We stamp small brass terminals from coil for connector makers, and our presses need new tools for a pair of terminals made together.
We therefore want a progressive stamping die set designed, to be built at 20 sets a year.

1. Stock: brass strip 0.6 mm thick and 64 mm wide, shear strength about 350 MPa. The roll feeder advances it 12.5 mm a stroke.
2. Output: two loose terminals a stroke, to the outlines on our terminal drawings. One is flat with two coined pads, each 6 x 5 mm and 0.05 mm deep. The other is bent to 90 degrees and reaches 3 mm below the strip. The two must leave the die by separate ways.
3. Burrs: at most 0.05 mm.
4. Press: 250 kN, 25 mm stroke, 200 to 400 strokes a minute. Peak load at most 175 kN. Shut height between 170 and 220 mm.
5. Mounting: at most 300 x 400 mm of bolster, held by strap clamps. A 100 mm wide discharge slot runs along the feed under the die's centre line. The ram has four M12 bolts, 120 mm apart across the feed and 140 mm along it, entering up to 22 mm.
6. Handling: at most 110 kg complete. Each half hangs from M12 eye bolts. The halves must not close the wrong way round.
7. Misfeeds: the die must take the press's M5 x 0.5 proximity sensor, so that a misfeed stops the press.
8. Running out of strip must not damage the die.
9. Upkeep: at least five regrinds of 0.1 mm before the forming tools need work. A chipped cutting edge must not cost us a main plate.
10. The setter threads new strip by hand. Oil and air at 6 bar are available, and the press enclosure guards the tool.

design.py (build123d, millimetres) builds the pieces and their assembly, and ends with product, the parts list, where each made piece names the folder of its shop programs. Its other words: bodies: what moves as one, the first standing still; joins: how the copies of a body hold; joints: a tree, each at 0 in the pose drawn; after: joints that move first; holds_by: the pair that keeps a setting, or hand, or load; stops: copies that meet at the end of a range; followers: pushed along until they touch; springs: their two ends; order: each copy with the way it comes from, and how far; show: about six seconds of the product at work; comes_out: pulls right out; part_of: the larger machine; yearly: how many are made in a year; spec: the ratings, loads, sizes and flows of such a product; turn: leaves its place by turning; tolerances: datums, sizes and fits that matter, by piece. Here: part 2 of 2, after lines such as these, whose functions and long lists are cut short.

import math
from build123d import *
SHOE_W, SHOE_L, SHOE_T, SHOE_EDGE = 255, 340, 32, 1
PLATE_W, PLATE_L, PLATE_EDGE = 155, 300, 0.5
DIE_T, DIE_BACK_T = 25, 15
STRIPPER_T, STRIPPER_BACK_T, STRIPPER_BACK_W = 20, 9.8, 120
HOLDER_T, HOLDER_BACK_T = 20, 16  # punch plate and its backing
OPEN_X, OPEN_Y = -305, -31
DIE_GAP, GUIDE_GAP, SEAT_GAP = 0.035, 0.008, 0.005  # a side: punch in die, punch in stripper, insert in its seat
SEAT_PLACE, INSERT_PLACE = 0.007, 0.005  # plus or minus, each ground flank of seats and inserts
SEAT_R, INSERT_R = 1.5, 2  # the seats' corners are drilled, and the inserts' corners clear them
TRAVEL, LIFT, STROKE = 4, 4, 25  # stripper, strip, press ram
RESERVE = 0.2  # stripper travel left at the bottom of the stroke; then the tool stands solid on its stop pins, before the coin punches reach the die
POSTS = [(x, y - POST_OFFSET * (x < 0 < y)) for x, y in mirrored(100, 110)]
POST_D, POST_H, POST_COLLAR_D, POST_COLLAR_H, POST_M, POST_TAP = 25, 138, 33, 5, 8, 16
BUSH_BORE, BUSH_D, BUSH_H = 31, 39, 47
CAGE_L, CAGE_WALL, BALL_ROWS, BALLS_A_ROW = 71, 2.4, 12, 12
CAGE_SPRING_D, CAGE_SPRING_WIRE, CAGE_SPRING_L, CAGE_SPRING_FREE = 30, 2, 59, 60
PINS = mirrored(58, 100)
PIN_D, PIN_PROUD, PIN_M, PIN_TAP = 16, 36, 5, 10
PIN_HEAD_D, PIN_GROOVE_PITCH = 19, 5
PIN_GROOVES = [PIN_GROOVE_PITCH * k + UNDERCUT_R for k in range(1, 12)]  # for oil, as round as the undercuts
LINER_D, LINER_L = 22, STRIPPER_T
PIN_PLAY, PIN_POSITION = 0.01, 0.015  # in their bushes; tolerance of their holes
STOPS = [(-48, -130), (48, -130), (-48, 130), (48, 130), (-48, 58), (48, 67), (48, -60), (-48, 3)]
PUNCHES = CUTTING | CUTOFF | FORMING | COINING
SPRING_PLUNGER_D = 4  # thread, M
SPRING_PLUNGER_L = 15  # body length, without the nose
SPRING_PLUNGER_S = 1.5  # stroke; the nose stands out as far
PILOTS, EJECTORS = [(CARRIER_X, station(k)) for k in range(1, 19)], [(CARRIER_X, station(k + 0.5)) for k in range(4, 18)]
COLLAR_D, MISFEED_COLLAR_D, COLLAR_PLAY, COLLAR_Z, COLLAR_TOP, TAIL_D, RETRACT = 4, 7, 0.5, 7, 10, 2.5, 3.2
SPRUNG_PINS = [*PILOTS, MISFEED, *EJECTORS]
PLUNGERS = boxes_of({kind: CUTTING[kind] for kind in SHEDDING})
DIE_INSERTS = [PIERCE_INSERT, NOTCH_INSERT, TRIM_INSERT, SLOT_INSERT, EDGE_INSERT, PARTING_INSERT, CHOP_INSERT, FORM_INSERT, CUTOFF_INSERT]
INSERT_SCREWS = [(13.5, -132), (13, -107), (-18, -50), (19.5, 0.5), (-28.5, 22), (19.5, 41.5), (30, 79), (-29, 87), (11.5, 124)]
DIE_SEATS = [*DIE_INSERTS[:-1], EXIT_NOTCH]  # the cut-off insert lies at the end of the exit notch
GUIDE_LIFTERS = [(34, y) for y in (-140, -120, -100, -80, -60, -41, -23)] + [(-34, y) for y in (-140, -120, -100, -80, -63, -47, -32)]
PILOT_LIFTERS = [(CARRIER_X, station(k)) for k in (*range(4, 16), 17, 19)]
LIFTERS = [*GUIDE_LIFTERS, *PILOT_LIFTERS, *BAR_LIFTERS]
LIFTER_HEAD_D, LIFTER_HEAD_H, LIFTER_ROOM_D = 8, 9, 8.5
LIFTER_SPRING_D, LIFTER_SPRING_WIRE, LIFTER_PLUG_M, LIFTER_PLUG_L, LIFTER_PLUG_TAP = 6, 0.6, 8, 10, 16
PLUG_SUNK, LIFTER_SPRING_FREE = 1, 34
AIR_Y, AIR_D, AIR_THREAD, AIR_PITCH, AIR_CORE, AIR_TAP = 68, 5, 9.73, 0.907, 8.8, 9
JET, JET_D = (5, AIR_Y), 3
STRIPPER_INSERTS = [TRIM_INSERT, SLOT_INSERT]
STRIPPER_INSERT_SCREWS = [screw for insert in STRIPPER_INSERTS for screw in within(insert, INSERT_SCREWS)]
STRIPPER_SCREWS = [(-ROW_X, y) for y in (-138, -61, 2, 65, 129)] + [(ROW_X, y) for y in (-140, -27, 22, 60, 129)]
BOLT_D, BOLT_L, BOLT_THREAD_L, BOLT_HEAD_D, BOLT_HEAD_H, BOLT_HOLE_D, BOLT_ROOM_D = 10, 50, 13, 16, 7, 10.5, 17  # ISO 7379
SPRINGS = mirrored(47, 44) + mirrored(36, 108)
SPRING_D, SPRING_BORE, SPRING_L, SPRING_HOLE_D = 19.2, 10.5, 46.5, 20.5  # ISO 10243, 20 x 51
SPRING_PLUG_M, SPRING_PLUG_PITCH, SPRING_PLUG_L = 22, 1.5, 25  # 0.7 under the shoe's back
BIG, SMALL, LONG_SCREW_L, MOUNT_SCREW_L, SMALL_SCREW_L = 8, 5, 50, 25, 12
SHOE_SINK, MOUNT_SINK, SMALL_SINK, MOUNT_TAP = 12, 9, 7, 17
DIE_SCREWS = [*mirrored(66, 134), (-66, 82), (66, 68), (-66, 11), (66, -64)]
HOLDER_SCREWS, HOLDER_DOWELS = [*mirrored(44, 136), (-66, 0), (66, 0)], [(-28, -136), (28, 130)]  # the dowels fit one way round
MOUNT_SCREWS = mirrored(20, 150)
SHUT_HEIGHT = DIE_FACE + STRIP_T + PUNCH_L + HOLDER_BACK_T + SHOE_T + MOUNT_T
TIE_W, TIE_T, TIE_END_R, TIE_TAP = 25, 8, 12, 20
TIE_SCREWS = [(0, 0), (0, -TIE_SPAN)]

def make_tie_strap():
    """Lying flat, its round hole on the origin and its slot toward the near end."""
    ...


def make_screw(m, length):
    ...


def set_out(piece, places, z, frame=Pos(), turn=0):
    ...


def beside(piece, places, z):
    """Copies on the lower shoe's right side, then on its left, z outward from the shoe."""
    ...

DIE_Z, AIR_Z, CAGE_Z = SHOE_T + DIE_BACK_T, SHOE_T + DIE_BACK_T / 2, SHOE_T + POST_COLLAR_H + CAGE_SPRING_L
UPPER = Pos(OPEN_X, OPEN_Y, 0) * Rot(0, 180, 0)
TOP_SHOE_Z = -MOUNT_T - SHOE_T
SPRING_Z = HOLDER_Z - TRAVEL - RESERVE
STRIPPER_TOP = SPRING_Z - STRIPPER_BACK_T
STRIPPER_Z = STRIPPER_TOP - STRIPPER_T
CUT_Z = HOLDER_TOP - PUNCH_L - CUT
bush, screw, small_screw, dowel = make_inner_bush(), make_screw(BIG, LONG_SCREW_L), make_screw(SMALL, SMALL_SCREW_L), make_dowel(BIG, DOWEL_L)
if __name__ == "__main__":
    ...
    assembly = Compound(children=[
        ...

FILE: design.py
        *set_out(small_screw, STRIPPER_SCREWS + STRIPPER_INSERT_SCREWS, SPRING_Z - SMALL_SINK, UPPER),  # Small screw
        *set_out(make_screw(BIG, MOUNT_SCREW_L), MOUNT_SCREWS, -MOUNT_SINK, UPPER),  # Mounting screw
        *beside(make_tie_strap(), [(0, 0)], 0),  # Tie strap
        *beside(make_screw(BIG, MOUNT_SCREW_L), TIE_SCREWS, TIE_T),  # Mounting screw
    ])


def copies(name, count=1, first=1):
    return [f"{name}-{k}" for k in range(first, first + count)]


def made(material, *names, finish="ground steel"):
    return {name: {"folder": name.lower().replace(" ", "_"), "material": material, "finish": finish} for name in names}


def put(names, way, travel):
    return {"put": names, "from": [0, 0, way], "travel": travel}


def ground(boxes, gap, z, place):
    """The flanks of inserts or their seats, each named by a point near its end."""
    points = [p for x, y, w, l in boxes for s in (-1, 1) for p in ((x + s * (w / 2 + gap), y - l / 2 + INSERT_R + 0.5), (x + w / 2 - INSERT_R - 0.5, y + s * (l / 2 + gap)))]
    return [{"at": [x, y, z], "place": place} for x, y in points if y < PLATE_L / 2]


def jig_ground(d, thick, flanks=()):
    return {"features": [*[{"at": [x, y, thick / 2], "d": d, "size": "H6", "position": PIN_POSITION} for x, y in PINS], *flanks]}


def graded(d, z, size):
    return {"features": [{"at": [0, 0, z], "d": d, "size": size}]}


def lying(x, y, z):
    return list((UPPER * Pos(x, y, z)).position)


PLUNGER = "spring plunger M4 x 15, pin, slot, steel, 4 to 12 N"
PUNCH_NAMES = {f"{kind.capitalize()} punch": len(places) for kind, (*_, places) in PUNCHES.items()}
punch_copies = [copy for name, count in PUNCH_NAMES.items() for copy in copies(name, count)] + copies("Round punch", 2)
INSERT_NAMES = [f"{kind} die" for kind in ("Pierce", "Notch", "Trim", "Slot", "Edge", "Parting", "Chop", "Bend", "Cutoff")]
STRIPPER_INSERT_NAMES = ["Trim stripper insert", "Slot stripper insert"]
lifter_copies = copies("Guide lifter", len(GUIDE_LIFTERS)) + copies("Pilot lifter", len(PILOT_LIFTERS)) + copies("Bar lifter", 2)
insert_copies = [*[f"{name}-1" for name in INSERT_NAMES], "Short guide-1", "Long guide-1", *copies("Exit guide", 2)]
stripper_inserts, pin_springs = [f"{name}-1" for name in STRIPPER_INSERT_NAMES], copies("Pin spring", len(SPRUNG_PINS))
pilot_copies, ejector_copies = [*copies("Pilot", len(PILOTS)), "Misfeed pin-1"], copies("Ejector pin", len(EJECTORS))
insert_screws, stripper_bushes = copies("Small screw", len(INSERT_SCREWS), 2), copies("Inner bush", 4, 5)
stripper_screws = copies("Small screw", len(STRIPPER_SCREWS + STRIPPER_INSERT_SCREWS), len(INSERT_SCREWS) + 2)
holder_screws, holder_dowels = copies("Plate screw", len(HOLDER_SCREWS), len(DIE_SCREWS) + 1), copies("Dowel", 2, 5)

# Closing: the upper half is lifted, turned over onto the last cage, squared up about that post and lowered
HOIST = 260
PIVOT_X, PIVOT_Y = POSTS[-1]
SKEW = math.atan2(-OPEN_Y, 2 * PIVOT_X - OPEN_X)
CAGE_TRAVEL = (CAGE_Z + CAGE_L - (SHUT_HEIGHT + TOP_SHOE_Z - BUSH_H)) / 2


def ram_at(height, seconds):
    """The ram at a height over the bottom of its stroke: the cages follow by half."""
    cage = min(0, height / 2 - CAGE_TRAVEL)
    return {"move": {"ram.slide": height - cage, "cage.slide": cage, "cages": cage}, "seconds": seconds}


product = {
    "name": "Four-post progressive stamping die for terminals",
    "yearly": 20,
    "part_of": "high-speed stamping press",
    "pieces": {
        **made("steel C45", "Lower shoe", "Upper shoe", "Chute"),
        **made("mild steel S235", "Mounting plate", "Tie strap"),
        **made("tool steel O1", "Die backing", "Punch backing", "Stripper backing", "Guide lifter", "Pilot lifter", "Bar lifter", "Stop pin", "Short guide", "Long guide", "Exit guide", "Ejector pin", "Misfeed pin"),
        **made("tool steel D2", "Die plate", "Punch plate", "Stripper plate", *INSERT_NAMES, *STRIPPER_INSERT_NAMES),
        **made("high-speed steel M2", "Pilot", *PUNCH_NAMES),
        **made("bearing steel 100Cr6", "Guide post", "Guide bush", "Inner pin", "Inner bush"),
        **made("spring steel", "Cage spring", "Lifter spring", "Pin spring", finish="steel"),
        "Ball cage": {"bought": "die set ball cage 25 x 31 x 71, acetal with steel balls", "material": "acetal (POM)", "finish": "#3fb0d8 plastic", "grams": 33},
        "Round punch": {"bought": "shoulder punch, shank 3, head 5 x 5, point 2, supplied 51.5 long", "material": "high-speed steel, 62 HRC", "finish": "ground steel", "grams": 3},
        "Die spring": {"bought": "die spring heavy duty, hole 20, rod 10, 51 long, 94 N/mm", "material": "spring steel", "finish": "red", "grams": 39.5},
        "Stripper bolt": {"bought": "shoulder screw 10 x 50, M8, ISO 7379, 12.9, with locking patch", "material": "alloy steel 12.9", "finish": "blackened steel", "grams": 45.1,
                          "threads": [{"male": True, "d": BIG, "pitch": 1.25, "from": [0, 0, -2.8], "to": [0, 0, -BOLT_THREAD_L]}]},
        "Spring plug": {"bought": "headless spring plug M22 x 1.5 x 25, hexagon socket 12, with locking patch", "material": "steel", "finish": "blackened steel", "grams": 62,
                        "threads": [{"male": True, "d": SPRING_PLUG_M, "pitch": SPRING_PLUG_PITCH, "from": [0, 0, 0], "to": [0, 0, -SPRING_PLUG_L]}]},
        "Air throttle": {"bought": "air throttle fitting G1/8 with sealing ring, swivelling push-in for 6 mm tube, 10 bar", "material": "brass", "finish": "nickel", "grams": 28,
                         "threads": [{"male": True, "d": AIR_THREAD, "pitch": AIR_PITCH, "from": [0, 0, 0], "to": [0, 0, -7]}]},
        "Dowel": {"bought": "hardened dowel pin 8 m6 x 60, steel, ISO 8734", "material": "hardened steel, 60 HRC", "finish": "ground steel", "grams": 23.6},
        "Bridge pin": {"bought": "hardened dowel pin 4 m6 x 50, steel, DIN 6325", "material": "hardened steel, 60 HRC", "finish": "ground steel", "grams": 4.9},
        "Plunger body": {"bought": PLUNGER, "material": "mild steel", "finish": "blackened steel", "grams": 0.92,  # fitted with thread lock
                         "threads": [{"male": True, "d": SPRING_PLUNGER_D, "pitch": 0.7, "from": [0, 0, 0], "to": [0, 0, -SPRING_PLUNGER_L]}]},
        "Plunger pin": {"bought": PLUNGER, "material": "hardened steel", "finish": "hardened steel", "grams": 0.05},
        "Plate screw": {"bought": "ISO4762 M8x50"},
        "Mounting screw": {"bought": "ISO4762 M8x25"},
        "Small screw": {"bought": "ISO4762 M5x12"},  # fitted with thread lock
        "Lifter plug": {"bought": "ISO4026 M8x10"},  # fitted with thread lock
    },
    "bodies": {
        "lower": ["Lower shoe-1"],
        "lifters": lifter_copies,  # each slides on its own spring, and the strip pushes those without a groove
        "cages": copies("Ball cage", 3),
        "cage": ["Ball cage-4"],
        "upper": ["Upper shoe-1", "Mounting plate-1", "Punch backing-1", "Punch plate-1", *punch_copies, *copies("Guide bush", 4), *copies("Inner pin", 4),
                  *copies("Die spring", 8), *copies("Spring plug", 8), *holder_screws, *holder_dowels, *copies("Mounting screw", 4), *copies("Plunger body", 2)],
        "stripper": ["Stripper plate-1", "Stripper backing-1", *stripper_inserts, *stripper_bushes, *stripper_screws, *copies("Stripper bolt", 4), *pin_springs],
        "pilots": pilot_copies,  # each gives way on its own spring if it meets solid strip
        "ejectors": ejector_copies,
        "plungers": copies("Plunger pin", 2),
    },
    "joins": [[copy, seat, how] for group, seat, how in [
        (copies("Guide post", 4) + copies("Dowel", 4), "Lower shoe-1", "press"), (copies("Guide bush", 4) + holder_dowels, "Upper shoe-1", "press"),
        (copies("Inner pin", 4), "Punch plate-1", "press"), (copies("Exit guide", 2), "Bridge pin-1", "press"),
        (copies("Inner bush", 4), "Die plate-1", "glue"), (stripper_bushes, "Stripper plate-1", "glue")] for copy in group],
    "joints": [
        {"name": "lifters", "type": "slide", "on": "lower", "moves": "lifters", "at": [*GUIDE_LIFTERS[0], DIE_Z], "axis": [0, 0, 1], "range": [LIFTER_HEAD_H - DIE_BACK_T, 0]},
        # A cage rests on its spring and has no stop: its bush rolls it along by half the ram's travel
        {"name": "cages", "type": "slide", "on": "lower", "moves": "cages", "at": [*POSTS[0], CAGE_Z], "axis": [0, 0, 1], "range": [-CAGE_TRAVEL, 0], "comes_out": True, "holds_by": "load"},
        {"name": "cage", "type": "turn-slide", "on": "lower", "moves": "cage", "at": [PIVOT_X, PIVOT_Y, CAGE_Z], "axis": [0, 0, 1],
         "range": {"slide": [-CAGE_TRAVEL, 0], "turn": [-2 * math.degrees(SKEW), 0]}, "comes_out": True, "holds_by": "load", "after": {"ram.slide": HOIST}},
        # The halves share no hinge: a hoist turns the upper one over, and the press's ram carries it on all four guides through STROKE
        {"name": "ram", "type": "turn-slide", "on": "cage", "moves": "upper", "at": [OPEN_X / 2, PIVOT_Y + OPEN_Y / 2, SHUT_HEIGHT / 2], "axis": [0, 0, 1], "about": [-math.sin(SKEW), math.cos(SKEW), 0],
         "range": {"slide": [0, HOIST], "turn": [0, 180]}, "comes_out": True, "holds_by": "load", "after": {"ram.slide": HOIST}},
        {"name": "stripper", "type": "slide", "on": "upper", "moves": "stripper", "at": lying(*PINS[0], STRIPPER_TOP), "axis": [0, 0, -1], "range": [0, TRAVEL + RESERVE]},
        {"name": "pilots", "type": "slide", "on": "stripper", "moves": "pilots", "at": lying(*PILOTS[0], STRIPPER_Z), "axis": [0, 0, -1], "range": [0, RETRACT]},
        {"name": "ejectors", "type": "slide", "on": "stripper", "moves": "ejectors", "at": lying(*EJECTORS[0], STRIPPER_Z), "axis": [0, 0, -1], "range": [0, RETRACT]},
        {"name": "plungers", "type": "slide", "on": "upper", "moves": "plungers", "at": lying(*PLUNGERS[0][:2], CUT_Z), "axis": [0, 0, -1], "range": [0, SPRING_PLUNGER_S]},
    ],
    "stops": [
        {"joint": "lifters", "at": 0, "between": ["Guide lifter-1", "Die plate-1"]},
        {"joint": "lifters", "at": LIFTER_HEAD_H - DIE_BACK_T, "between": ["Guide lifter-1", "Lower shoe-1"]},
        {"joint": "stripper", "at": 0, "between": ["Stripper bolt-1", "Punch backing-1"]},
        {"joint": "stripper", "at": TRAVEL + RESERVE, "between": ["Stripper backing-1", "Punch plate-1"]},
        *[{"joint": joint, "at": at, "between": [pin, plate]} for joint, pin in (("pilots", "Pilot-1"), ("ejectors", "Ejector pin-1"))
          for at, plate in ((0, "Stripper plate-1"), (RETRACT, "Stripper backing-1"))],
    ],
    "followers": [
        {"joint": "stripper", "between": ["Stripper plate-1", "Stop pin-1"], "toward": -1},
        {"joint": "lifters", "between": ["Guide lifter-1", "Stripper plate-1"], "toward": 1},
        {"joint": "ejectors", "between": ["Ejector pin-1", "Die plate-1"], "toward": -1},
    ],
    "springs": [
        *[{"copy": f"Lifter spring-{k}", "from": ["lower", [*p, PLUG_SUNK + LIFTER_PLUG_L]], "to": ["lifters", [*p, DIE_Z - LIFTER_HEAD_H]]} for k, p in enumerate(LIFTERS, 1)],
        *[{"copy": f"Cage spring-{k}", "from": ["lower", [*p, CAGE_Z - CAGE_SPRING_L]], "to": ["cages" if k < 4 else "cage", [*p, CAGE_Z]]} for k, p in enumerate(POSTS, 1)],
        *[{"copy": f"Die spring-{k}", "from": ["upper", lying(*p, SPRING_Z + SPRING_L)], "to": ["stripper", lying(*p, SPRING_Z)]} for k, p in enumerate(SPRINGS, 1)],
        *[{"copy": copy, "from": ["stripper", lying(*p, STRIPPER_TOP)], "to": ["ejectors" if p in EJECTORS else "pilots", lying(*p, STRIPPER_Z + COLLAR_TOP)]} for copy, p in zip(pin_springs, SPRUNG_PINS)],
    ],
    "order": [
        {"put": ["Lower shoe-1"]},
        put(copies("Guide post", 4) + copies("Dowel", 4), 1, 40),
        {"group": "die backing", "steps": [
            {"put": ["Die backing-1"]}, put(["Chute-1"], 1, 10), put(["Small screw-1"], -1, 30), {"put": ["Air throttle-1"], "from": [-1, 0, 0], "travel": 15}]},
        {"group": "die", "steps": [
            {"put": ["Die plate-1"]}, put(copies("Inner bush", 4), 1, 30), put(insert_copies + copies("Stop pin", len(STOPS)), -1, 40), put(lifter_copies, -1, 40),
            {"put": ["Bridge pin-1"], "from": [1, 0, 0], "travel": 110}, put(["@die backing"], -1, 40), put(insert_screws, -1, 30)]},
        put(["@die"], 1, 150),
        put(copies("Plate screw", len(DIE_SCREWS)) + copies("Lifter spring", len(LIFTERS)), -1, 70),
        put(copies("Lifter plug", len(LIFTERS)), -1, 15),
        *[{"put": names, "from": [side, 0, 0], "travel": 40} for side, k in ((1, 1), (-1, 2)) for names in (copies("Tie strap", 1, k), copies("Mounting screw", 2, 2 * k + 3))],
        put(copies("Cage spring", 4), 1, 140),
        put(copies("Ball cage", 4), 1, 80),
        {"group": "punches", "steps": [{"put": ["Punch plate-1"]}, put(copies("Inner pin", 4) + punch_copies, -1, 95), put(copies("Plunger body", 2) + copies("Plunger pin", 2), 1, 20)]},
        {"group": "stripper", "steps": [
            {"put": ["Stripper plate-1"]}, put(stripper_bushes + stripper_inserts + pilot_copies + ejector_copies, -1, 25), put(pin_springs, -1, 15),
            put(["Stripper backing-1"], -1, 15), put(stripper_screws, -1, 25)]},
        {"group": "upper half", "steps": [
            {"put": ["Upper shoe-1"]}, put(copies("Guide bush", 4) + holder_dowels, 1, 35), put(["Punch backing-1"], 1, 55), put(["@punches"], 1, 35), put(holder_screws, -1, 65),
            put(["@stripper"], 1, 90), put(copies("Stripper bolt", 4) + copies("Die spring", 8), -1, 100), put(copies("Spring plug", 8), -1, 30),
            put(["Mounting plate-1"], -1, 10), put(copies("Mounting screw", 4), -1, 35)]},
        put(["@upper half"], 1, 180),
    ],
    "tolerances": {
        "Die plate": jig_ground(LINER_D, DIE_T, ground(DIE_SEATS, SEAT_GAP, DIE_T / 2, SEAT_PLACE)), "Punch plate": jig_ground(PIN_D, HOLDER_T),
        "Stripper plate": jig_ground(LINER_D, STRIPPER_T, ground(STRIPPER_INSERTS, SEAT_GAP, STRIPPER_T / 2, SEAT_PLACE)),
        **{name: {"features": ground([box], 0, STRIPPER_T / 2, INSERT_PLACE)} for name, box in zip(INSERT_NAMES + STRIPPER_INSERT_NAMES, DIE_INSERTS + STRIPPER_INSERTS)},
        "Inner pin": graded(PIN_D - PIN_PLAY, PIN_GROOVES[-1] + PIN_GROOVE_PITCH, "js5"), "Inner bush": graded(PIN_D, LINER_L / 2, "JS5"),
        "Guide post": graded(POST_D, POST_H / 2, "js5"), "Guide bush": graded(BUSH_BORE, -BUSH_H / 2, "JS5"),  # each pair takes the grade of balls that gives 0.005 of preload
        "together": [["Die plate", "Lower shoe"], ["Punch plate", "Upper shoe"]],  # only the shoe is reamed, through the hardened plate's finished holes
    },
    "spec": {
        "size": [SHOE_W + TIE_T + BIG - OPEN_X, SHOE_L - OPEN_Y, SHOE_T + POST_H], "grams": 90000,
        "mates": [["Mounting plate-1", "M12"], ["Die backing-1", "G1/8 port"], ["Lower shoe-1", "M12"], ["Upper shoe-1", "M12"], ["Stripper plate-1", "M5x0.5"]],
        "loads": [{"on": copy, "newtons": newtons, "way": [0, 0, -1]} for copy, newtons in (("Die plate-1", 61000), ("Trim die-1", 16500), ("Trim punch-1", 9500), ("Coin punch-1", 18000))],
        "flows": [{"of": "air", "bar": 6, "in": [-PLATE_W / 2 - 30, AIR_Y, AIR_Z], "out": [*JET, SHOE_T / 2], "bore": JET_D}],
    },
    "show": [
        {"move": {"ram.slide": HOIST}, "seconds": 0.7},
        {"move": {"ram.turn": 180, "cage.turn": -2 * math.degrees(SKEW)}, "seconds": 1.2},
        ram_at(2 * CAGE_TRAVEL, 0.7),
        *[ram_at(height, seconds) for _ in range(2) for height, seconds in ((TRAVEL + LIFT, 0.4), (TRAVEL, 0.15), (0, 0.25), (TRAVEL, 0.25), (TRAVEL + LIFT, 0.15), (STROKE, 0.4))],
    ],
}
